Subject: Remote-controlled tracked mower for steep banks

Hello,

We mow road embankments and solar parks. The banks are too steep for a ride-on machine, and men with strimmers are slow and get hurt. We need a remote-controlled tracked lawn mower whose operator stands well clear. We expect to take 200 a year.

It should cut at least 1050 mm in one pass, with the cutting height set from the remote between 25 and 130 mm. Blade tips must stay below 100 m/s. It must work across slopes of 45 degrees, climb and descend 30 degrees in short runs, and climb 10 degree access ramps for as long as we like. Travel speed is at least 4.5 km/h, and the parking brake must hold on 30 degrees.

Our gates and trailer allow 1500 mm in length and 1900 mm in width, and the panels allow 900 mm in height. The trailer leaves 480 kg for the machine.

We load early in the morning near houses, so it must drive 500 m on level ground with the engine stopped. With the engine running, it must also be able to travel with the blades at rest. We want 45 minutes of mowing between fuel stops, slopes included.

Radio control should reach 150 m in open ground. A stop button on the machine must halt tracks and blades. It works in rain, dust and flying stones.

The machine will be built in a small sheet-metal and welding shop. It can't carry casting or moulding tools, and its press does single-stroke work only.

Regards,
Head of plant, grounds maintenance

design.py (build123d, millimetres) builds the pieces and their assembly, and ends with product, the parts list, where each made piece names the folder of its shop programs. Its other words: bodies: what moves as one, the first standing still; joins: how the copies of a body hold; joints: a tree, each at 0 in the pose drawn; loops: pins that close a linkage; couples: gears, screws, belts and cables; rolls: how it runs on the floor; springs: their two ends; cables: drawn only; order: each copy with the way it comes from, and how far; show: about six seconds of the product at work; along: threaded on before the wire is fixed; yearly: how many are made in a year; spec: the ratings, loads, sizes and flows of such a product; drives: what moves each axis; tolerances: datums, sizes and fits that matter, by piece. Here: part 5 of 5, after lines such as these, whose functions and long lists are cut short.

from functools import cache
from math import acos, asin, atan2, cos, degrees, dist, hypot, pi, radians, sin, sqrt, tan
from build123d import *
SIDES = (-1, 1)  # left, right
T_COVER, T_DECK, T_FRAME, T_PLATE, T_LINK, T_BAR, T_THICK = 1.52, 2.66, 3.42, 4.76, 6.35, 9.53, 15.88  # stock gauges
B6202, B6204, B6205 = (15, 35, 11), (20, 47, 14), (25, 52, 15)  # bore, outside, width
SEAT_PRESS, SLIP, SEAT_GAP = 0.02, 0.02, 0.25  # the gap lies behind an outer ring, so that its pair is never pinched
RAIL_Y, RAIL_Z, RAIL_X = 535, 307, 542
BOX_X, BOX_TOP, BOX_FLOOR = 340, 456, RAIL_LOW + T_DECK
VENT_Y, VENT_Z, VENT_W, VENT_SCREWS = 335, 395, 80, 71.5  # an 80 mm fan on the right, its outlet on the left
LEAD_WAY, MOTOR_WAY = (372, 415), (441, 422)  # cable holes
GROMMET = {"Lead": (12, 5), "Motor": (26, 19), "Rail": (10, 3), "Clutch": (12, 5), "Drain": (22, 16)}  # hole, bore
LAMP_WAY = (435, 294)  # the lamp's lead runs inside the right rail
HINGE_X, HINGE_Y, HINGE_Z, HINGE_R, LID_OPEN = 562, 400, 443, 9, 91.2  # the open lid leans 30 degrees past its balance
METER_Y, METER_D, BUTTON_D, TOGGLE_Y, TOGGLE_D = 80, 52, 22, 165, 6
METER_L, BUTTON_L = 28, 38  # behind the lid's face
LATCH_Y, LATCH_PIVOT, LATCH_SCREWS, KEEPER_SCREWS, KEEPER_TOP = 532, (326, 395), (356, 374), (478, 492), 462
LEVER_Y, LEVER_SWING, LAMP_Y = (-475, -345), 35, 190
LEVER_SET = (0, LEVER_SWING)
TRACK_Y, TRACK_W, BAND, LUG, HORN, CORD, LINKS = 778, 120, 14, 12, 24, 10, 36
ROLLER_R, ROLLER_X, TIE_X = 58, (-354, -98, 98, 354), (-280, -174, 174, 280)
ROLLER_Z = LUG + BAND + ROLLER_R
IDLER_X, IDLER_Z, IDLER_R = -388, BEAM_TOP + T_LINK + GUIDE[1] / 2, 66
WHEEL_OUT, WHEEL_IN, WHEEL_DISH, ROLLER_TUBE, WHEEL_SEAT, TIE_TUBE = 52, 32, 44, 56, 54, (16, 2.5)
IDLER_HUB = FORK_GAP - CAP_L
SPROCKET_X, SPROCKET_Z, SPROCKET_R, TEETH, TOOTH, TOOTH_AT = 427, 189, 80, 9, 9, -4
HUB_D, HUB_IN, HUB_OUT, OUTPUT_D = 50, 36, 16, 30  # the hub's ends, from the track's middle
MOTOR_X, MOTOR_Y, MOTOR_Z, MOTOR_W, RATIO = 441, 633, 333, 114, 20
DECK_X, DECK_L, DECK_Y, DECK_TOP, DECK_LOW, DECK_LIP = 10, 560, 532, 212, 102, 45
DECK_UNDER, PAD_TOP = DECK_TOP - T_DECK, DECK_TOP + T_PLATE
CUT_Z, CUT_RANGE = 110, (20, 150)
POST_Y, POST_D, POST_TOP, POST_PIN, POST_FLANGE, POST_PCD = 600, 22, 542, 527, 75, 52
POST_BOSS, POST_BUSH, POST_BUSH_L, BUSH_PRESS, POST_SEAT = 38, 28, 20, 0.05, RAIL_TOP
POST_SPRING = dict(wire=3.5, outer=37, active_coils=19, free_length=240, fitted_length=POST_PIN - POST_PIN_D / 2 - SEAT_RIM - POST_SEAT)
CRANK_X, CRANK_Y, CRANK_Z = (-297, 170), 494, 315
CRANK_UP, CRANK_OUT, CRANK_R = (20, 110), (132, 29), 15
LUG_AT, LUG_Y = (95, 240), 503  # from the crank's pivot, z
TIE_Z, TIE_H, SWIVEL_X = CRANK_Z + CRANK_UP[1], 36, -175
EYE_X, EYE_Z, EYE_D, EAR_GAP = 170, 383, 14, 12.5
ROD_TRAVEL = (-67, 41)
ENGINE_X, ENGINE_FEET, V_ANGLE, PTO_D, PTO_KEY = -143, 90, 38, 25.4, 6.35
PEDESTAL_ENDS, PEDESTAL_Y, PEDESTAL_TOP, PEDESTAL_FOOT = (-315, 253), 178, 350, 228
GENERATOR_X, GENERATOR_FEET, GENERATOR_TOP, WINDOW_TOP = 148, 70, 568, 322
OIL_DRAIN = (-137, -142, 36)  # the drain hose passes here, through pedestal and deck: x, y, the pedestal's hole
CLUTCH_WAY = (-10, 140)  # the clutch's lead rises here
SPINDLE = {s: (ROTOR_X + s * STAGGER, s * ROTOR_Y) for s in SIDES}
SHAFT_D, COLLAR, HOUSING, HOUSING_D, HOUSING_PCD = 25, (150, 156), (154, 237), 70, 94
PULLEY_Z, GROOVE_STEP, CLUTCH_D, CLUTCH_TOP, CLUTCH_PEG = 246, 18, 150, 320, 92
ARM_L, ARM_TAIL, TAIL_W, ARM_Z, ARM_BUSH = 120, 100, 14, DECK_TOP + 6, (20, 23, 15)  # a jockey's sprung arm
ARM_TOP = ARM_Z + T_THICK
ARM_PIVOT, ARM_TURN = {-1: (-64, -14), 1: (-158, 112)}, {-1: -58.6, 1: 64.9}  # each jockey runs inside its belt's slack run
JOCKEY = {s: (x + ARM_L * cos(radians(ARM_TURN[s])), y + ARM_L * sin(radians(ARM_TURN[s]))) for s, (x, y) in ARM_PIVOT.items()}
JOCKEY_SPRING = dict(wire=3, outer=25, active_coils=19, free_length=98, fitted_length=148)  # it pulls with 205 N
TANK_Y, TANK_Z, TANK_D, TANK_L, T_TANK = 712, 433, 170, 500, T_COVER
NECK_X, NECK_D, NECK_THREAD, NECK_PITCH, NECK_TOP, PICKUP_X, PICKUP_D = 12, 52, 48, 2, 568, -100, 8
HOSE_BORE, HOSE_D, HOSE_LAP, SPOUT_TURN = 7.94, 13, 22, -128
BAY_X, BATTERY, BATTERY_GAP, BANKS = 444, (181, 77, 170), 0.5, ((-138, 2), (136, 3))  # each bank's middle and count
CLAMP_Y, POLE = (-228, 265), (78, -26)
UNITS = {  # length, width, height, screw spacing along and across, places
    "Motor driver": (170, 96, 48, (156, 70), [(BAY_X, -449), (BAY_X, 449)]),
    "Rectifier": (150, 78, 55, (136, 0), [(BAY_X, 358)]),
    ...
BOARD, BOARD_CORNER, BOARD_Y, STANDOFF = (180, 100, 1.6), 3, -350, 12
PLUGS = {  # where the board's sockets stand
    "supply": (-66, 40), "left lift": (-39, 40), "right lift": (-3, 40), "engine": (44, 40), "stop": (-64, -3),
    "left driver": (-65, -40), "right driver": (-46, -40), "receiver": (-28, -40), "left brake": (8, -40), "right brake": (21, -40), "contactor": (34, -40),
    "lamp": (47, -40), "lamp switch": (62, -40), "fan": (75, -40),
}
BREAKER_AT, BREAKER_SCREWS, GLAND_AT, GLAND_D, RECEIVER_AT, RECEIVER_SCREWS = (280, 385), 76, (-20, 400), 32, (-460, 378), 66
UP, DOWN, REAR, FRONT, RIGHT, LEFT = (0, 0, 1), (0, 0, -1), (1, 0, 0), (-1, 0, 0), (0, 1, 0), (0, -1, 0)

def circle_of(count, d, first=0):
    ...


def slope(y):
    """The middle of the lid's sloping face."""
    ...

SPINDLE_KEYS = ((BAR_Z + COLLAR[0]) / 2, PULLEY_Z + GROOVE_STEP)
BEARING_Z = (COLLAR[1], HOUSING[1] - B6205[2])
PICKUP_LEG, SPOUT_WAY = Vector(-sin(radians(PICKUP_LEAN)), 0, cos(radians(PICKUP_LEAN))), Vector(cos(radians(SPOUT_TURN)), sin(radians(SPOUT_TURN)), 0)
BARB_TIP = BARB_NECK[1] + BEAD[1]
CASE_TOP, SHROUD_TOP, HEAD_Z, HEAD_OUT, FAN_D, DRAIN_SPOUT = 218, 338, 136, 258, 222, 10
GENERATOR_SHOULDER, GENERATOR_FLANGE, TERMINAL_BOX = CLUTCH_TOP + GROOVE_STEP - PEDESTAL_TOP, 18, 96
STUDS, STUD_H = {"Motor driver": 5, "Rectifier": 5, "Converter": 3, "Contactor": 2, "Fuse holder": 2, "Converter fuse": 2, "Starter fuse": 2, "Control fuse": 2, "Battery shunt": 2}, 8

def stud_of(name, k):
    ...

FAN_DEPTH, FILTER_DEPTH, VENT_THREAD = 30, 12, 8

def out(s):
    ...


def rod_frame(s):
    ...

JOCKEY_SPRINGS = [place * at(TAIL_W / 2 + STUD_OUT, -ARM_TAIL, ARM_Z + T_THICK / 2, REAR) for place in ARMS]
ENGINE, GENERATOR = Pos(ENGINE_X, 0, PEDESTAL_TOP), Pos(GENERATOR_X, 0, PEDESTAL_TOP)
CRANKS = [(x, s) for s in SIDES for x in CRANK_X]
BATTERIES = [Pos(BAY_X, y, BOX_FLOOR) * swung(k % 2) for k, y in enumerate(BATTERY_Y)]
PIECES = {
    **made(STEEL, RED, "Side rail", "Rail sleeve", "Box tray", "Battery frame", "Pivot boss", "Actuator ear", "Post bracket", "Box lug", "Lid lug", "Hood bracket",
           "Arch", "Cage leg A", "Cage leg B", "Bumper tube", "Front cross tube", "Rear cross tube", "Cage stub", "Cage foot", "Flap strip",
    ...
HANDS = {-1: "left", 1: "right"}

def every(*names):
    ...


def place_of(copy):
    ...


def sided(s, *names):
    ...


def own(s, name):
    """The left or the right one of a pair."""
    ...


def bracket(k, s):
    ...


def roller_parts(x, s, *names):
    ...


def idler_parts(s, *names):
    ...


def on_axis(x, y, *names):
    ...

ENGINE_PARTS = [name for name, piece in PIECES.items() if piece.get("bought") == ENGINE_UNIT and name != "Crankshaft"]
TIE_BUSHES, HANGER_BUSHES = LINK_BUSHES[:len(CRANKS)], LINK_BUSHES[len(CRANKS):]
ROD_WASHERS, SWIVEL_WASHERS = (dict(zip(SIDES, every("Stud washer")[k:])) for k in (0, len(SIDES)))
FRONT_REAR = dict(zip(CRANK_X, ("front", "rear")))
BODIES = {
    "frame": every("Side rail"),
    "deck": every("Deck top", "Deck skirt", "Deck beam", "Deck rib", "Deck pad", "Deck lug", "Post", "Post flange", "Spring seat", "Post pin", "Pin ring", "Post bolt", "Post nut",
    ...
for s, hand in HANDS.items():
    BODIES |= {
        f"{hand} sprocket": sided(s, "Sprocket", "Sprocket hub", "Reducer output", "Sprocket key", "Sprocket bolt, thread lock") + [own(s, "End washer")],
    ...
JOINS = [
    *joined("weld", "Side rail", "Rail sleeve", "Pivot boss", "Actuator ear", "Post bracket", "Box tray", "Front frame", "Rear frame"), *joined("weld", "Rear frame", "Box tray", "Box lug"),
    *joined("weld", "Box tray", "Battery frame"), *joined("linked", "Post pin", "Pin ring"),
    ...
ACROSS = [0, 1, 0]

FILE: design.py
def hinge(name, on, spot, axis=ACROSS, **more):
    return {"name": name, "type": "hinge", "on": on, "moves": name, "at": list(spot), "axis": list(axis), **more}


def pin(one, other, x, y, z):
    return {"between": [one, other], "at": [x, y, z], "axis": ACROSS}


LATCH_OPEN = 28.5
JOINTS = [
    {"name": "deck", "type": "slide", "on": "frame", "moves": "deck", "at": [DECK_X, 0, DECK_TOP], "axis": list(UP), "range": [height - CUT_Z for height in CUT_RANGE]},
    hinge("crankshaft", "deck", (ENGINE_X, 0, PEDESTAL_TOP), DOWN), hinge("generator", "deck", (GENERATOR_X, 0, PEDESTAL_TOP), DOWN),
    hinge("lid", "frame", (HINGE_X, 0, HINGE_Z), range=[0, LID_OPEN], after={"left latch": LATCH_OPEN, "right latch": LATCH_OPEN}, holds_by=["Hinge washer-1", "Lid lug-1"]),
    *[hinge(name, "frame", place_of(f"Hand lever-{k}").position, REAR, range=[-LEVER_SWING - turn, LEVER_SWING - turn], holds_by=[f"Hand lever-{k}", f"Lever housing-{k}"])
      for k, name, turn in zip((1, 2), ("throttle", "choke"), LEVER_SET)],
]
LOOPS, DRIVES = [], [{"joint": "crankshaft", "by": ["Engine block-1", "Crankshaft-1"], "rated": 53, "peak": 56, "speed": 3600 * 6}]
COUPLES = [{"follows": "generator", "drive": "crankshaft", "between": ["Generator pulley-1", "Engine pulley-1"], "belt": "Generator belt-1"}]
for s, hand in HANDS.items():
    track, belt, y = own(s, "Track"), f"{hand.title()} cutter belt-1", s * CRANK_Y
    JOINTS += [
        hinge(f"{hand} sprocket", "frame", (SPROCKET_X, s * TRACK_Y, SPROCKET_Z), LEFT), hinge(f"{hand} motor", "frame", (MOTOR_X, s * MOTOR_Y, MOTOR_Z), UP),
        hinge(f"{hand} idler", "frame", (IDLER_X, s * TRACK_Y, IDLER_Z), LEFT),
        *[hinge(f"{hand} roller {k + 1}", "frame", (x, s * TRACK_Y, ROLLER_Z), LEFT) for k, x in enumerate(ROLLER_X)],
        hinge(f"{hand} spindle", "deck", (*SPINDLE[s], DECK_TOP), DOWN),
        *[hinge(f"{hand} knife {k}", f"{hand} spindle", place_of(copy).position, DOWN, holds_by="load") for k, copy in enumerate(sided(s, "Knife"), 1)],
        hinge(f"{hand} tensioner", "deck", (*ARM_PIVOT[s], ARM_Z), UP, range=[-1, 0]), hinge(f"{hand} jockey", f"{hand} tensioner", (*JOCKEY[s], PULLEY_Z), DOWN),
        *[hinge(f"{hand} {where} crank", "frame", (x, y, CRANK_Z)) for x, where in FRONT_REAR.items()],
        *[hinge(f"{hand} {where} hanger", f"{hand} {where} crank", (x + CRANK_OUT[0], y, CRANK_Z + CRANK_OUT[1])) for x, where in FRONT_REAR.items()],
        hinge(f"{hand} tie", f"{hand} front crank", (CRANK_X[0] + CRANK_UP[0], y, TIE_Z)), hinge(f"{hand} actuator", "frame", (EYE_X, s * RAIL_Y, EYE_Z)),
        {"name": f"{hand} rod", "type": "slide", "on": f"{hand} actuator", "moves": f"{hand} rod", "at": [EYE_X, s * RAIL_Y, EYE_Z], "axis": list(Plane(rod_frame(s)).z_dir), "range": list(ROD_TRAVEL)},
        # The swivel also slides along the rod, between its two springs, when the deck meets the ground
        hinge(f"{hand} swivel", f"{hand} rod", (SWIVEL_X, s * RAIL_Y, TIE_Z), Plane(rod_frame(s)).z_dir),
        hinge(f"{hand} latch", "frame", (LATCH_PIVOT[0], s * LATCH_Y, LATCH_PIVOT[1]), LEFT, range=[0, LATCH_OPEN], holds_by=[own(s, "Latch hook"), own(s, "Latch base")]),
    ]
    LOOPS += [pin(f"{hand} tie", f"{hand} rear crank", CRANK_X[1] + CRANK_UP[0], y, TIE_Z), pin(f"{hand} swivel", f"{hand} tie", SWIVEL_X, y, TIE_Z),
              *[pin(f"{hand} {where} hanger", "deck", x + LUG_AT[0], s * LUG_Y, LUG_AT[1]) for x, where in FRONT_REAR.items()]]
    COUPLES += [
        {"follows": f"{hand} motor", "drive": f"{hand} sprocket", "ratio": RATIO, "between": [own(s, "Motor rotor"), own(s, "Reducer output")], "unit": True},
        {"follows": f"{hand} idler", "drive": f"{hand} sprocket", "between": [own(s, "Idler"), own(s, "Sprocket")], "belt": track},
        *[{"follows": f"{hand} roller {k + 1}", "drive": f"{hand} sprocket", "between": [roller_parts(x, s, "Roller wheel")[0], own(s, "Sprocket")], "belt": track} for k, x in enumerate(ROLLER_X)],
        {"follows": f"{hand} spindle", "drive": "crankshaft", "between": [own(s, "Spindle pulley"), "Clutch rotor-1"], "belt": belt},
        {"follows": f"{hand} jockey", "drive": "crankshaft", "between": [own(s, "Jockey pulley"), "Clutch rotor-1"], "belt": belt},
    ]
    DRIVES += [{"joint": f"{hand} sprocket", "by": [own(s, "Motor case"), own(s, "Motor rotor")], "rated": 65, "peak": 160, "speed": 3000 * 6 / RATIO, "brake": True},
               {"joint": f"{hand} rod", "by": [own(s, "Actuator case"), own(s, "Actuator rod")], "rated": 2500, "peak": 3000, "speed": 8, "brake": True}]

SPRINGS = [{"copy": own(s, "Post spring"), "from": ["frame", [DECK_X, s * POST_Y, POST_SEAT]], "to": ["deck", [DECK_X, s * POST_Y, POST_SEAT + POST_SPRING["fitted_length"]]]} for s in SIDES]
SPRINGS += [{"copy": own(s, "Jockey spring"), "from": [f"{hand} tensioner", list(place.position)], "to": ["deck", list((place * Pos(0, 0, JOCKEY_SPRING["fitted_length"])).position)]}
            for (s, hand), place in zip(HANDS.items(), JOCKEY_SPRINGS)]

# ---------------------------------------------------------------- order of assembly


def put(copies, way=UP, travel=400):
    return {"put": copies, "from": list(way), "travel": travel}


def each(copies, way=UP, travel=400):
    return [put([copy], way, travel) for copy in copies]


def led(copies, *moves):
    return {"put": copies, "path": [list(move) for move in moves]}


def axially(travel, *sets, sense=1):
    """Each set goes in along its own axis; copies that come from one side go in together."""
    steps = []
    for copies in sets:
        ways = {}
        for copy in copies:
            ways.setdefault(tuple(round(sense * v, 4) + 0.0 for v in Plane(place_of(copy)).z_dir), []).append(copy)
        steps += [put(together, way, travel) for way, together in ways.items()]
    return steps


def fasten(*names, travel=70, sense=1):
    return axially(travel, *map(every, names), sense=sense)


def group(name, first, *steps):
    return {"group": name, "steps": [{"put": first}, *steps]}


def bearings(name, copies, sense=1):
    """The two rings of each go in together."""
    return [step | {"put": step["put"] + [copy.replace("outer", "inner") for copy in step["put"]]} for step in axially(120, [c for c in copies if c.startswith(name)], sense=sense)]


def wheel_on_axle(parts):
    first, second = parts("Wheel bearing 2RS outer")
    return [*bearings("Wheel", [second]), *axially(200, parts("Roller axle", "Idler axle")), *bearings("Wheel", [first]), *axially(60, parts("Dust cap"))]


def track_frame(s):
    hand, steps = HANDS[s], []
    for k, x in enumerate(ROLLER_X):
        def parts(*names):
            return roller_parts(x, s, *names)
        steps.append(group(f"{hand} roller {k + 1}", parts("Roller tube"), *axially(60, parts("Roller wheel"), parts("Roller circlip")), *wheel_on_axle(parts)))
    rollers = [f"@{hand} roller {k + 1}" for k in range(len(ROLLER_X))]
    return steps + [
        group(f"{hand} idler", sided(s, "Idler"), *wheel_on_axle(lambda *names: idler_parts(s, *names))),
        group(f"{hand} fork", sided(s, "Idler fork"), put(sided(s, "Fork stem"), REAR), put(sided(s, "Stem cap"), REAR), put([f"@{hand} idler"], FRONT),
              *axially(40, idler_parts(s, "Axle washer"), idler_parts(s, "Axle bolt, thread lock"))),
        group(f"{hand} track frame", sided(s, "Track beam"), put(sided(s, "Beam strap", "Guide pad")), put(sided(s, "Idler guide")), put(sided(s, "Guide end")),
              put(sided(s, "Beam web"), out(-s)), put([bracket(k, s) for k in (-1, 1)], out(-s)), put(sided(s, "Bracket floor"), DOWN),
              *each(rollers, DOWN), *axially(40, *[[c for x in ROLLER_X for c in roller_parts(x, s, name)] for name in ("Axle washer", "Axle bolt, thread lock")]),
              put(sided(s, "Skirt tie"), DOWN), put(sided(s, "Skirt bolt"), out(-s)), put(sided(s, "Skirt nut"), out(s)), put([f"@{hand} fork"], FRONT),
              put(sided(s, "Tension nut")), put(sided(s, "Tension screw"), REAR)),
        group(f"{hand} sprocket", sided(s, "Sprocket hub"), put(sided(s, "Sprocket"), out(s))),
        group(f"{hand} gearmotor", sided(s, "Left reducer case", "Right reducer case", "Reducer output", "Motor case", "Motor rotor", "Motor brake", "Filler cap"),
              put(sided(s, "Sprocket key"), REAR), put([f"@{hand} sprocket"], out(s)), put([own(s, "End washer")], out(s)), put(sided(s, "Sprocket bolt, thread lock"), out(s))),
    ]


def cutter(s):
    hand = HANDS[s]

    def parts(*names):
        return on_axis(*SPINDLE[s], *names)
    lower, upper = parts("Spindle bearing 2RS outer")
    return [
        group(f"{hand} spindle", parts("Spindle housing"), *bearings("Spindle", [lower], -1), put(parts("Bearing spacer")), *bearings("Spindle", [upper]), put(parts("Spindle"), DOWN),
              put(parts("Pulley spacer")), put(parts("Pulley key", "Rotor key"), REAR), put(parts("Spindle pulley")), put(parts("End washer")[1:]), put(parts("Pulley bolt, thread lock"))),
        group(f"{hand} rotor", sided(s, "Rotor hub"), *[put(sided(s, name), DOWN) for name in ("Knife bar", "Knife", "Knife bush", "Knife bolt")], put(sided(s, "Knife nut"))),
        group(f"{hand} jockey", sided(s, "Jockey pulley"), *bearings("Jockey", sided(s, "Jockey bearing 2RS outer")[:1]), put(sided(s, "Jockey spacer")),
              *bearings("Jockey", sided(s, "Jockey bearing 2RS outer")[1:])),
        group(f"{hand} tensioner", sided(s, "Jockey arm"), put(sided(s, "Arm bush")), *axially(60, sided(s, "Spring stud, thread lock")),
              put(sided(s, "Jockey post")), put([f"@{hand} jockey"]), *each(sided(s, "Jockey washer", "Jockey bolt, thread lock"))),
        group(f"{hand} hinge pin", sided(s, "Hinge bush"), *each(sided(s, "Hinge spring washer") + sided(s, "Hinge washer")[1:], out(-s), 40), put(sided(s, "Hinge bolt"), out(s), 60)),
        group(f"{hand} post", sided(s, "Post flange"), put(sided(s, "Post"))),
    ]


def lift_gear(s):
    hand, rod = HANDS[s], Plane(rod_frame(s)).z_dir
    ties, hangers = ([bushes[CRANKS.index((x, s))] for x in CRANK_X] for bushes in (TIE_BUSHES, HANGER_BUSHES))
    return [
        group(f"{hand} actuator", sided(s, "Actuator case", "Actuator rod"), put(sided(s, "Eye bush"), out(s)), put(sided(s, "Rod extension"), rod),
              *axially(60, sided(s, "Sleeve screw"), sided(s, "Sleeve nut")), *each(sided(s, "Lift spring", "Swivel", "Buffer spring") + [ROD_WASHERS[s], own(s, "Rod nut")], rod)),
        group(f"{hand} linkage", sided(s, "Tie bar"), put(ties, out(-s)), put(sided(s, "Lift crank"), out(-s)), put(sided(s, "Inner tie bar"), out(-s)),
              put(hangers, out(-s)), put(sided(s, "Hanger"), out(-s)),
              *axially(60, *[sided(s, f"{joint} {part}") for joint in ("Tie", "Hanger") for part in ("washer", "bolt", "nut")])),
    ]


def both(name):
    return [f"@{hand} {name}" for hand in HANDS.values()]


def from_the_sides(names, sense=1, travel=400):
    return [put(sided(s, *names), out(sense * s), travel) for s in SIDES]


# Belts and tracks are endless, not wound: they are slipped over their wheels with the tensioners backed off (a track over its idler last)
ORDER = [
    *[step for s in SIDES for step in cutter(s) + lift_gear(s) + track_frame(s)],
    group("power pack", every("Pedestal"), *fasten("Pedestal weld nut"), put(every("Belt guard", "Clutch peg"), DOWN), put(every("Clutch grommet")), put(every("Crankshaft", *ENGINE_PARTS)), put(every("Generator case", "Generator rotor")),
          *fasten("Engine bolt, thread lock", "Generator bolt", "Generator washer", "Generator nut"), led(["Engine key-1", "Pulley key-3"], (5, 0, 0), (0, 0, -200)), put(every("Engine pulley", "Generator pulley"), DOWN),
          {"put": every("Generator belt"), "in_place": "wound"}, put(every("Clutch rotor", "Clutch field"), DOWN),
          put(every("End washer")[-2:], DOWN), put(["Crankshaft bolt, thread lock-1", "Pulley bolt, thread lock-3"], DOWN)),
    group("exhaust", every("Silencer"), *fasten("Tailpipe", travel=250)),
    group("frame", every("Side rail"), *from_the_sides(["Rail sleeve"]), put(every("Front frame"), FRONT), put(every("Rear frame"), REAR), put(every("Box tray")), put(every("Box lug"), REAR), put(every("Battery frame")),
          *fasten("Cheek weld nut", "Clamp weld nut"),
          *from_the_sides(["Pivot boss", "Post bracket"]), put(every("Actuator ear")), put(every("Post boss"), DOWN), put(every("Post bush"), DOWN), put(every("Standoff"), DOWN),
          *fasten("Wall rivet nut", "Receiver rivet nut", "Floor rivet nut", travel=14), *fasten("Rail grommet"),
          led(every("Latch base", "Latch hook"), (-30, 0, 0), (0, 0, 200)), led(every("Latch screw, thread lock"), (-40, 0, 0), (0, 0, 200)),
          *each(both("actuator")), *fasten("Eye screw", "Eye nut"), *[put([f"@{hand} linkage"], out(-s), 200) for s, hand in HANDS.items()],
          *axially(70, SWIVEL_WASHERS.values(), every("Swivel nut")), *fasten("Pivot washer", "Pivot bolt", "Pivot nut", travel=100)),
    group("cage", ["Arch-1"], put(every("Front cross tube", "Rear cross tube"), RIGHT), put(["Arch-2"], RIGHT), put(every("Cage leg A", "Cage leg B"), DOWN), put(every("Bumper tube"), DOWN),
          put(every("Cage stub"), DOWN), put(every("Cage foot"), DOWN), *fasten("Flap rivet nut"),
          put(every("Lever housing", "Hand lever"), FRONT), *fasten("Lever bolt, thread lock"), put(every("Lamp")), *fasten("Lamp bolt, thread lock")),
    group("hood", every("Hood"), *from_the_sides(["Hood end"]), put(every("Hood bracket"), DOWN)),
    group("lid", every("Lid"), *from_the_sides(["Lid end"]), put(every("Lid sill"), DOWN), put(every("Lid lug"), DOWN), *fasten("Lid rivet nut", "Aerial", "Aerial nut"),
          *fasten("Meter"), led(every("Meter nut"), slope(0).z_dir * (1 - METER_L), (-70, 0, 0), (0, 0, -200)),
          put(every("Stop button", "Stop button head"), slope(0).z_dir), led(every("Button nut"), slope(0).z_dir * (1 - BUTTON_L), (-70, 0, 0), (0, 0, -200)),
          *fasten("Lamp switch", sense=-1), *fasten("Switch nut"), put(every("Lid seal"), DOWN)),
    group("tank", every("Tank shell"), put(every("Tank neck")), put(every("Pickup pipe"), PICKUP_LEG), *fasten("Tank end"), put(every("Tank ear")), put(every("Fuel cap")), *fasten("Hose barb", "Hose end", "Hose clip")),

    {"put": every("Deck top")}, put(every("Deck skirt"), DOWN), put(every("Deck beam"), DOWN), put(every("Spindle channel"), DOWN),
    put(every("Deck rib", "Deck pad", "Arm pivot", "Spring anchor")), put(every("Deck lug")), *fasten("Deck weld nut", "Drain grommet"),
    *each(every("Deck curtain", "Curtain strip"), FRONT), *fasten("Curtain bolt", "Curtain nut"),
    *each(both("post")), *fasten("Post bolt", "Post nut"), *each(both("spindle")), *fasten("Housing bolt, thread lock"), *each(both("rotor"), DOWN),
    put([on_axis(*SPINDLE[s], "End washer")[0] for s in SIDES], DOWN), *fasten("Rotor bolt, thread lock"),
    *each(both("tensioner")), *fasten("Arm washer", "Arm bolt, thread lock"),
    put(["@power pack"]), *fasten("Pedestal washer", "Pedestal bolt", "Pedestal nut", travel=40), *[{"put": every(f"{hand.title()} cutter belt"), "in_place": "wound"} for hand in HANDS.values()],
    {"put": every("Jockey spring"), "in_place": "opened"},
    *[led(every(f"{hand.title()} belt cover"), (0, 0, 8), (0, s * 60, 0), (0, 0, 500)) for s, hand in HANDS.items()], *fasten("Belt cover screw, thread lock"),
    put(every("Generator cover")), *fasten("Cover bolt, thread lock"), put(["@exhaust"], FRONT), *from_the_sides(["Silencer bracket"]), *fasten("Silencer spring washer", "Silencer bolt"),
    *from_the_sides(["Lug bush"], -1, 40), put(["@frame"], UP, 700), *fasten("Lug washer", "Lug bolt", "Lug nut", travel=45),
    put(every("Post spring")), put(every("Spring seat")), put(every("Post pin"), FRONT, 60), {"put": every("Pin ring"), "in_place": "opened"},
    *[put([f"@{hand} track frame"], out(s)) for s, hand in HANDS.items()], *fasten("Rail washer", "Rail bolt", "Rail nut", "Cheek washer", "Cheek bolt, thread lock", travel=62),
    *each(both("gearmotor")), *fasten("Reducer bolt, thread lock"), {"put": every("Track"), "in_place": "wound"},
    *fasten("Lead grommet", "Motor grommet", travel=14), *fasten("Gland", "Gland nut", travel=30), put(every("Breaker", "Breaker toggle"), FRONT, 20), *fasten("Breaker screw, thread lock", travel=20),
    put(every("Controller board", *UNITS)), *fasten("Unit screw, thread lock", "Board screw, thread lock"), *fasten("Earth bolt", travel=30), led(every("Earth nut"), (16, 0, 0), (0, 0, 200)),
    *each(every("Starter battery", "Traction battery")), put(every("Battery clamp")), put(every("Clamp spring washer")), put(every("Clamp bolt")),
    put(every("Front tank bracket", "Rear tank bracket")), put(["@tank"]), *fasten("Tank bolt", "Tank nut", travel=30),

    put(every("Receiver", "Box fan", "Outlet filter")), *fasten("Receiver screw, nylon patch", "Vent screw, nylon patch", travel=30), put(["@cage"], UP, 700), *fasten("Cage bolt", travel=40),
    *[led([c for c in every("Cage nut") if place_of(c).position.X * k > 0], (back, 0, 0), (0, 0, 500)) for k, back in ((-1, 100), (1, -24.5))],
    led(["@hood"], (0, 0, 10), (-500, 0, 0)), *fasten("Hood washer", "Hood bolt"), *[led(sided(s, "Hood nut"), (0, -s * 90, 0), (160, 0, 0), (0, 0, 400)) for s in SIDES],
    led(["@lid"], (0, 0, 112), (500, 0, 0)), *from_the_sides(["Latch keeper"], travel=100), *fasten("Keeper screw, thread lock"),
    led(every("Hinge washer")[:2], (0, 0, -45), (200, 0, 0)), *[led([f"@{hand} hinge pin"], (0, s * 40, 0), (0, 0, -45), (200, 0, 0)) for s, hand in HANDS.items()],
    *[led(sided(s, "Hinge nut"), (0, -s * 20, 0), (0, 0, -45), (200, 0, 0)) for s in SIDES],
    *[put([f"{name}-{number}"], way) for name in ("Flap", "Flap strip") for number, way in ((1, FRONT), (2, REAR))], *fasten("Flap screw, thread lock"),
]

# ---------------------------------------------------------------- cables

# 48 V, 60 A (160 peak): four batteries, charged by generator and rectifier > fuse 125 A > main switch > contactor > both motor drivers, in 16 mm2.
#   The generator reaches the rectifier by three 16 mm2 leads. Each driver feeds its motor by three 6 mm2 leads and reads the Hall sensors by a fourth.
#   All returns meet on the shunt in the pack's minus; by it the regulator holds the batteries' own charge to 6 A, whatever the drives draw.
#   Converter and meters hang behind the main switch on a 10 A fuse. Leads to board, lid, lamp, fan, shunt and clutch have two or more cores;
#   the board's supply and the stop button have two single wires of 1.25 mm2 each.
# 24 V, 15 A: converter > controller board > lamp, box fan and stop button. Behind the button (7 A) hang both actuators (2.5 A each, a pair of relays each;
#   their potentiometers share the lead), both brakes (0.8 A each), the contactor and every relay's coil. Pressed, it cuts tracks, lift, starter and clutch,
#   closes the track and blade brakes and earths the ignition, without the processor.
# 5 V, 0.5 A: the board's regulator > processor, receiver and the drivers' speed and direction inputs. A coaxial lead joins receiver and aerial.
# 12 V, 150 A for seconds: starter battery, charged by the engine's coil > fuse 150 A > starter motor > engine block > back.
# 12 V, 10 A: starter battery > control fuse > the board's relays > engine lead, four cores of 0.75 mm2 > starter solenoid and blade clutch (4 A).

LIVE, DARK = "red rubber", "black rubber"


def cable(d, finish, *runs, bend=4):
    """runs: (body, corners). Corners are rounded to bend diameters, or as far as their legs allow."""
    points = [(body, Vector(*corner)) for body, corners in runs for corner in corners]
    legs = [b - a for (_, a), (_, b) in zip(points, points[1:])]
    through = [(*points[0], legs[0])]
    for k, ((body, corner), a, b) in enumerate(zip(points[1:], legs, legs[1:])):
        back = min(bend * d * tan(radians(a.get_angle(b)) / 2), a.length / (2 if k else 1.02), b.length / (2 if k < len(legs) - 2 else 1.02))
        through += [(body, corner - a.normalized() * back, a), (body, corner + b.normalized() * back, b)]
    through.append((*points[-1], legs[-1]))
    kept = [p for p, q in zip(through, through[1:] + [None]) if q is None or (q[1] - p[1]).length > 0.1]
    return {"d": d, "finish": finish, "through": [[body, [round(v, 1) for v in spot], [round(v, 3) for v in way.normalized()]] for body, spot, way in kept]}


def point_on(copy, x, y, z):
    return tuple((place_of(copy) * Pos(x, y, z)).position)


def terminal(name, k, number=1):
    return point_on(f"{name}-{number}", *stud_of(name, k), UNITS[name][2] + STUD_H)


def signal_port(name, number=1):
    return point_on(f"{name}-{number}", 39 - UNITS[name][0] / 2, 18, UNITS[name][2])


def pole(k, sign):
    return tuple((BATTERIES[k] * Pos(-sign * POLE[0], POLE[1], BATTERY[2] - 2)).position)


def plug(name):
    return point_on("Controller board-1", *PLUGS[name], BOARD[2])


def above(spot, z):
    return (*spot[:2], z)


def lead(d, finish, a, b, z, *via):
    """Up from one terminal, across at height z, and down to the other."""
    return cable(d, finish, ("frame", [a, above(a, z), *[(*v, z) for v in via], above(b, z), b]), bend=3.3)


def from_breaker(d, k, dz, reach, z, goal):
    start = (BOX_X, BREAKER_AT[0] + 12 * k, BREAKER_AT[1] + dz)
    return cable(d, LIVE, ("frame", [start, (BOX_X + reach, *start[1:]), (BOX_X + reach, start[1], z), above(goal, z), goal]), bend=3.3)


def from_lid(y, depth, z, goal, colour=DARK):
    back, behind_it = (tuple(slope(y).from_local_coords((0, 0, -k))) for k in (depth, depth + 14))
    return cable(3, colour, ("lid", [back, behind_it]), ("frame", [(480, y - 30, 480), (474, y - 70, z), above(goal, z), goal]), bend=5)


def in_loom(d, finish, way, inside, outside):
    """way: its place in the gland's seal. Between box and deck the loom sags, which gives the deck its travel."""
    dy, dz = GLAND_WAYS[way]
    (y, z), (x1, y1, z1) = (GLAND_AT[0] + dy, GLAND_AT[1] + dz), (LOOM[0] + dy, LOOM[1] + dy, LOOM[2] + dz)
    return cable(d, finish, ("frame", [*inside(y, z), (x1, y, z), (x1, (y + y1) / 2, z - LOOM_SAG)]), ("deck", [(x1, y1, z1), *outside(y1, z1)]), bend=3.3)


def through_gland(goal, x, top):
    return lambda y, z: [goal, above(goal, top), (x, y, top), (x, y, z)]


LOOM, LOOM_SAG, GLAND_WAYS = (280, 132, 425), 65, circle_of(5, 12.6, 36) + [(0, 0)]
STARTER, MINUS, PLUS = point_on("Starter motor-1", 0, 0, 110), terminal("Battery shunt", 0), pole(4, 1)
CABLES = [
    *[lead(7, LIVE, pole(k, 1), pole(k + 1, -1), 478) for k in (1, 2)], cable(7, LIVE, ("frame", [above(pole(k, sign), BOX_FLOOR + BATTERY[2] + 1.5) for k, sign in ((3, 1), (4, -1))])),
    lead(7, LIVE, PLUS, terminal("Fuse holder", 0), 480), from_breaker(7, 1, 0, 30, 440, terminal("Fuse holder", 1)),
    from_breaker(7, -1, 4, 28, 500, terminal("Contactor", 1)),
    lead(7, LIVE, terminal("Contactor", 1), terminal("Converter fuse", 0), 510), lead(3, LIVE, terminal("Converter fuse", 1), terminal("Converter", 0), 332),
    lead(7, LIVE, pole(0, 1), terminal("Starter fuse", 1), 474), lead(5, DARK, pole(0, -1), point_on("Earth bolt-1", 0, 4, -14), 470),
    *[cable(2, colour, ("deck", [tuple((ENGINE * Pos(*corner)).position) for corner in corners]), bend=8) for colour, corners in (
        ("green rubber", [(86, -140, 164), (80, -174, 156), (66, -160, 118), (58, -130.5, 104)]),
        (LIVE, [(86, -140, 190), (80, -174, 188), (124, -172, 182), (146, -110, 204), (128, -50, 204)]),
        ("yellow rubber", [(86, -140, 180), (80, -176, 176), (128, -176, 170), (156, -120, 194), (128, -44, 196)]))],  # the engine's charging leads
    lead(5, LIVE, pole(0, 1), terminal("Control fuse", 1), 486), lead(3, LIVE, terminal("Control fuse", 0), tuple(Vector(plug("engine")) - (10, 0, 0)), 488),
    lead(7, DARK, pole(1, -1), terminal("Battery shunt", 1), 478), lead(3, DARK, signal_port("Battery shunt"), signal_port("Rectifier"), 502),
    cable(3, DARK, ("frame", [plug("fan"), above(plug("fan"), 496), (500, VENT_Y, 496), (500, VENT_Y, VENT_Z), point_on("Box fan-1", 0, 0, FAN_DEPTH)])),
    *[lead(7, LIVE, terminal("Contactor", 0), terminal("Motor driver", 0, number), 490 + 6 * s) for number, s in enumerate(SIDES, 1)],
    *[lead(7, DARK, MINUS, terminal("Motor driver", 1, number), 497 + 17 * s) for number, s in enumerate(SIDES, 1)],
    lead(7, LIVE, terminal("Rectifier", 0), terminal("Fuse holder", 1), 380), lead(7, DARK, terminal("Rectifier", 1), MINUS, 524),
    lead(3, DARK, terminal("Converter", 1), MINUS, 472), *[lead(3, colour, terminal("Converter", k), tuple(Vector(plug("supply")) + (7.6 * k - 11.4, 0, 0)), 340 + 4 * k) for k, colour in ((1, DARK), (2, LIVE))],
    lead(3, DARK, plug("contactor"), signal_port("Contactor"), 474),
    *[from_lid(4 * k, BUTTON_L, 486 + 2 * k, tuple(Vector(plug("stop")) + (4 * k, 0, 0)), LIVE) for k in (-1, 1)], from_lid(TOGGLE_Y, T_COVER + 12, 492, plug("lamp switch")),
    *[from_lid(s * METER_Y + 16 * k - 8, METER_L, 479 + 3 * s + 16 * k, terminal("Converter", k), colour) for s in SIDES for k, colour in enumerate((LIVE, DARK))],
    cable(3, DARK, ("frame", [point_on("Receiver-1", 18, 0, 16), point_on("Receiver-1", 18, 0, 40), above(plug("receiver"), RECEIVER_AT[1]), plug("receiver")])),
    cable(3, DARK, ("lid", [point_on("Aerial-1", 0, 0, -12), point_on("Aerial-1", 0, 0, -30), (440, 250, 512), (505, 180, 512)]),
          ("frame", [(505, -300, 486), (500, RECEIVER_AT[0] - 18, 440), point_on("Receiver-1", -18, 0, 46), point_on("Receiver-1", -18, 0, 16)]), bend=5),  # coaxial lead
    cable(5, DARK, ("deck", [(ENGINE_X + CLUTCH_D / 2, 0, CLUTCH_TOP - 12), (CLUTCH_WAY[0] - 20, 10, CLUTCH_TOP - 12), (*CLUTCH_WAY, CLUTCH_TOP - 12), (*CLUTCH_WAY, 450), (STARTER[0] + 33, STARTER[1], 465)])),  # clutch lead
    cable(GROMMET["Drain"][1], DARK, ("deck", [(*OIL_DRAIN[:2], PEDESTAL_TOP + DRAIN_SPOUT), (*OIL_DRAIN[:2], DECK_UNDER - 15)])),  # oil drain hose; it pulls out for a belt change
    cable(3, DARK, ("frame", [point_on("Lamp-1", 10, 0, 24), (-492, LAMP_Y, 640), (-492, LAMP_Y, 575), (-543, LAMP_Y, 535), (-543, 480, 535), (-543, 480, 360), (-LAMP_WAY[0], 490, LAMP_WAY[1]),
                              (-LAMP_WAY[0], RAIL_Y + 4, LAMP_WAY[1]), (LAMP_WAY[0], RAIL_Y + 4, LAMP_WAY[1]), (LAMP_WAY[0], 503, LAMP_WAY[1]), (LAMP_WAY[0], 503, 506),
                              above(plug("lamp"), 506), plug("lamp")]), bend=3.3),
    *[in_loom(7, DARK, way, through_gland(terminal("Rectifier", way + 1), 378 + 10 * way, 480 + 8 * way), lambda y, z, x=GENERATOR_X + dx: [(x, y, z), (x, TERMINAL_BOX, z)])
      for way, dx in ((1, 0), (2, 18), (3, -18))],
    in_loom(7, LIVE, 4, through_gland(terminal("Starter fuse", 0), 418, 492), lambda y, z: [(40, y + 10, z), (STARTER[0], STARTER[1], z - 20), STARTER]),
    in_loom(7, DARK, 0, through_gland(pole(0, -1), 378, 484), lambda y, z: [(56, y, z), (30, 40, z + 40), (ENGINE_X + 128, 40, z + 40)]),
    in_loom(5.5, DARK, 5, through_gland(plug("engine"), 368, 476), lambda y, z: [(100, y, z), (40, y + 20, z + 30), (STARTER[0] + 33, STARTER[1], z + 40)]),
    cable(HOSE_D, DARK, ("frame", [point_on("Hose end-1", 0, 0, HOSE_LAP + 2), point_on("Hose end-1", 0, 0, 160), (-230, 420, 480)]),
          ("deck", [(-320, 270, 600), point_on("Fuel pump-1", 66, 0, 18), point_on("Fuel pump-1", 16, 0, 18)]), bend=12),  # fuel hose
    *[cable(5, DARK, ("frame", [(312, y, 651), (312, y, 560), (190, y / 2 - 150, 415)]), ("deck", [(-40, -305 + 25 * k, 392), (-265, -250 + 12 * k, 385), (-277 + 6 * k, -60, 362), (-276, 4 - 8 * k, 362), (-276, 4 - 8 * k, PEDESTAL_TOP + 66)]), bend=60)
      for k, y in enumerate(LEVER_Y)],  # Bowden cables of throttle and choke
]
for number, (s, hand) in enumerate(HANDS.items(), 1):
    (x, z), wall, exit_ = MOTOR_WAY, s * (MOTOR_Y - MOTOR_W / 2), point_on(own(s, "Actuator case"), 82, 0, 24)
    CABLES += [
        *[cable(5, colour, ("frame", [(x + dx, wall, z + dz), (x + dx, s * 505, z + dz), above(terminal("Motor driver", 2 + k, number), 385), terminal("Motor driver", 2 + k, number)]))
          for k, (dx, dz, colour) in enumerate([(-3, 3, "yellow rubber"), (-6, -2, "green rubber"), (-1, -5, "blue rubber")])],
        cable(4, DARK, ("frame", [(x + 5, wall, z - 2), (x + 5, s * 490, z - 2), above(signal_port("Motor driver", number), 375), signal_port("Motor driver", number)])),
        cable(3, DARK, ("frame", [(x + 3, s * (MOTOR_Y - 48), 510), (x + 3, s * 569, 510), (x + 3, s * 569, z + 5), (x + 3, s * 500, z + 5), (x + 3, s * 440, 518),
                                  *[above(plug("right brake"), 518)] * (s > 0), above(plug(f"{hand} brake"), 440), plug(f"{hand} brake")]), bend=3.3),
        lead(4, DARK, plug(f"{hand} driver"), signal_port("Motor driver", number), 360 if s < 0 else 530),
        cable(5, DARK, (f"{hand} actuator", [exit_, (exit_[0] + 4, exit_[1], exit_[2] + 30), (215, s * 545, 492)]),
              ("frame", [(290, s * 585, 405), (LEAD_WAY[0], s * 585, LEAD_WAY[1]), (LEAD_WAY[0], s * 500, LEAD_WAY[1]), *[(400, 440, 506), (400, -240, 506)] * (s > 0),
                         above(plug(f"{hand} lift"), 400), plug(f"{hand} lift")]), bend=6),
        cable(6, DARK, ("deck", [point_on(own(s, "Plug cap"), 0, 0, 44), point_on(own(s, "Plug cap"), 0, 0, 76), (ENGINE_X - 150, s * 222, 580), (ENGINE_X - 150, s * 195, 584)]), bend=3.3),  # ignition lead
    ]


def held(size, d, *heights):
    """The band of a seat or journal, about its size as drawn."""
    return {"general": "ISO 2768-mK", "features": [{"at": [-d / 2, 0, z], "size": size} for z in heights]}


TOLERANCES = {
    "Roller tube": held("JS6", B6204[1] - SEAT_PRESS, WHEEL_DISH - 5, 5 - WHEEL_DISH), "Idler": held("JS6", B6204[1] - SEAT_PRESS, IDLER_HUB - 5, 5 - IDLER_HUB),
    "Jockey pulley": held("JS6", B6202[1] - SEAT_PRESS, GROOVE_STEP - 5, 5 - GROOVE_STEP), "Spindle housing": held("JS6", B6205[1] - SEAT_PRESS, *[z + 5 for z in BEARING_Z]),
    "Roller axle": held("js7", B6204[0] - SLIP, WHEEL_DISH - 5, 5 - WHEEL_DISH), "Idler axle": held("js7", B6204[0] - SLIP, IDLER_HUB - 5, 5 - IDLER_HUB),
    "Spindle": held("js7", SHAFT_D - SLIP, SPINDLE_KEYS[0], BEARING_Z[1]), "Jockey post": held("js7", B6202[0] - SLIP, PULLEY_Z - ARM_TOP + 5),
    "Post boss": held("JS7", POST_BUSH - BUSH_PRESS, POST_BUSH_L / 2), "Post bush": held("js7", POST_BUSH, POST_BUSH_L / 2),
    "Sprocket hub": held("H7", OUTPUT_D, 0), "Rotor hub": held("H7", SHAFT_D, SPINDLE_KEYS[0]), "Engine pulley": held("H7", PTO_D, GROOVE_STEP),
    **dict.fromkeys(["Spindle pulley", "Generator pulley"], held("H7", SHAFT_D, GROOVE_STEP)),
}

# The rollers run on the tracks, not on the floor, and each track is driven by its own sprocket
ROAD_WHEELS = [[f"{hand} roller {k + 1}", *roller_parts(x, s, "Roller wheel")] for s, hand in HANDS.items() for k, x in enumerate(ROLLER_X)]

FUEL_WAY = {"of": "petrol", "in": [NECK_X, TANK_Y, NECK_TOP - 10], "out": list(point_on("Hose barb-1", 0, 0, BARB_TIP - 1)), "bore": 4}

SHOW = [
    {"move": {"crankshaft": 720, "deck": -70}, "seconds": 1.6},
    {"move": {"crankshaft": 2160, "left sprocket": 360, "right sprocket": 360}, "seconds": 2.2, "steady": True},
    {"move": {"crankshaft": 2880, "deck": 35}, "seconds": 1.4},
    {"move": {"crankshaft": 3600, "left sprocket": 0, "right sprocket": 0}, "seconds": 1.6, "steady": True},
]

product = {
    "name": "KT13 remote-controlled tracked lawn mower", "yearly": 200, "pieces": PIECES, "bodies": BODIES, "joins": JOINS, "joints": JOINTS, "loops": LOOPS, "couples": COUPLES,
    "drives": DRIVES, "rolls": {"along": list(FRONT), "wheels": ROAD_WHEELS, "driven_by": "left roller 4"},
    "springs": SPRINGS, "cables": CABLES, "order": ORDER, "show": SHOW, "tolerances": TOLERANCES,
    "spec": {"size": [1340, 1685, 760], "grams": 414000, "volts": 48, "flows": [FUEL_WAY], "use": "vehicle, outdoor"},
}
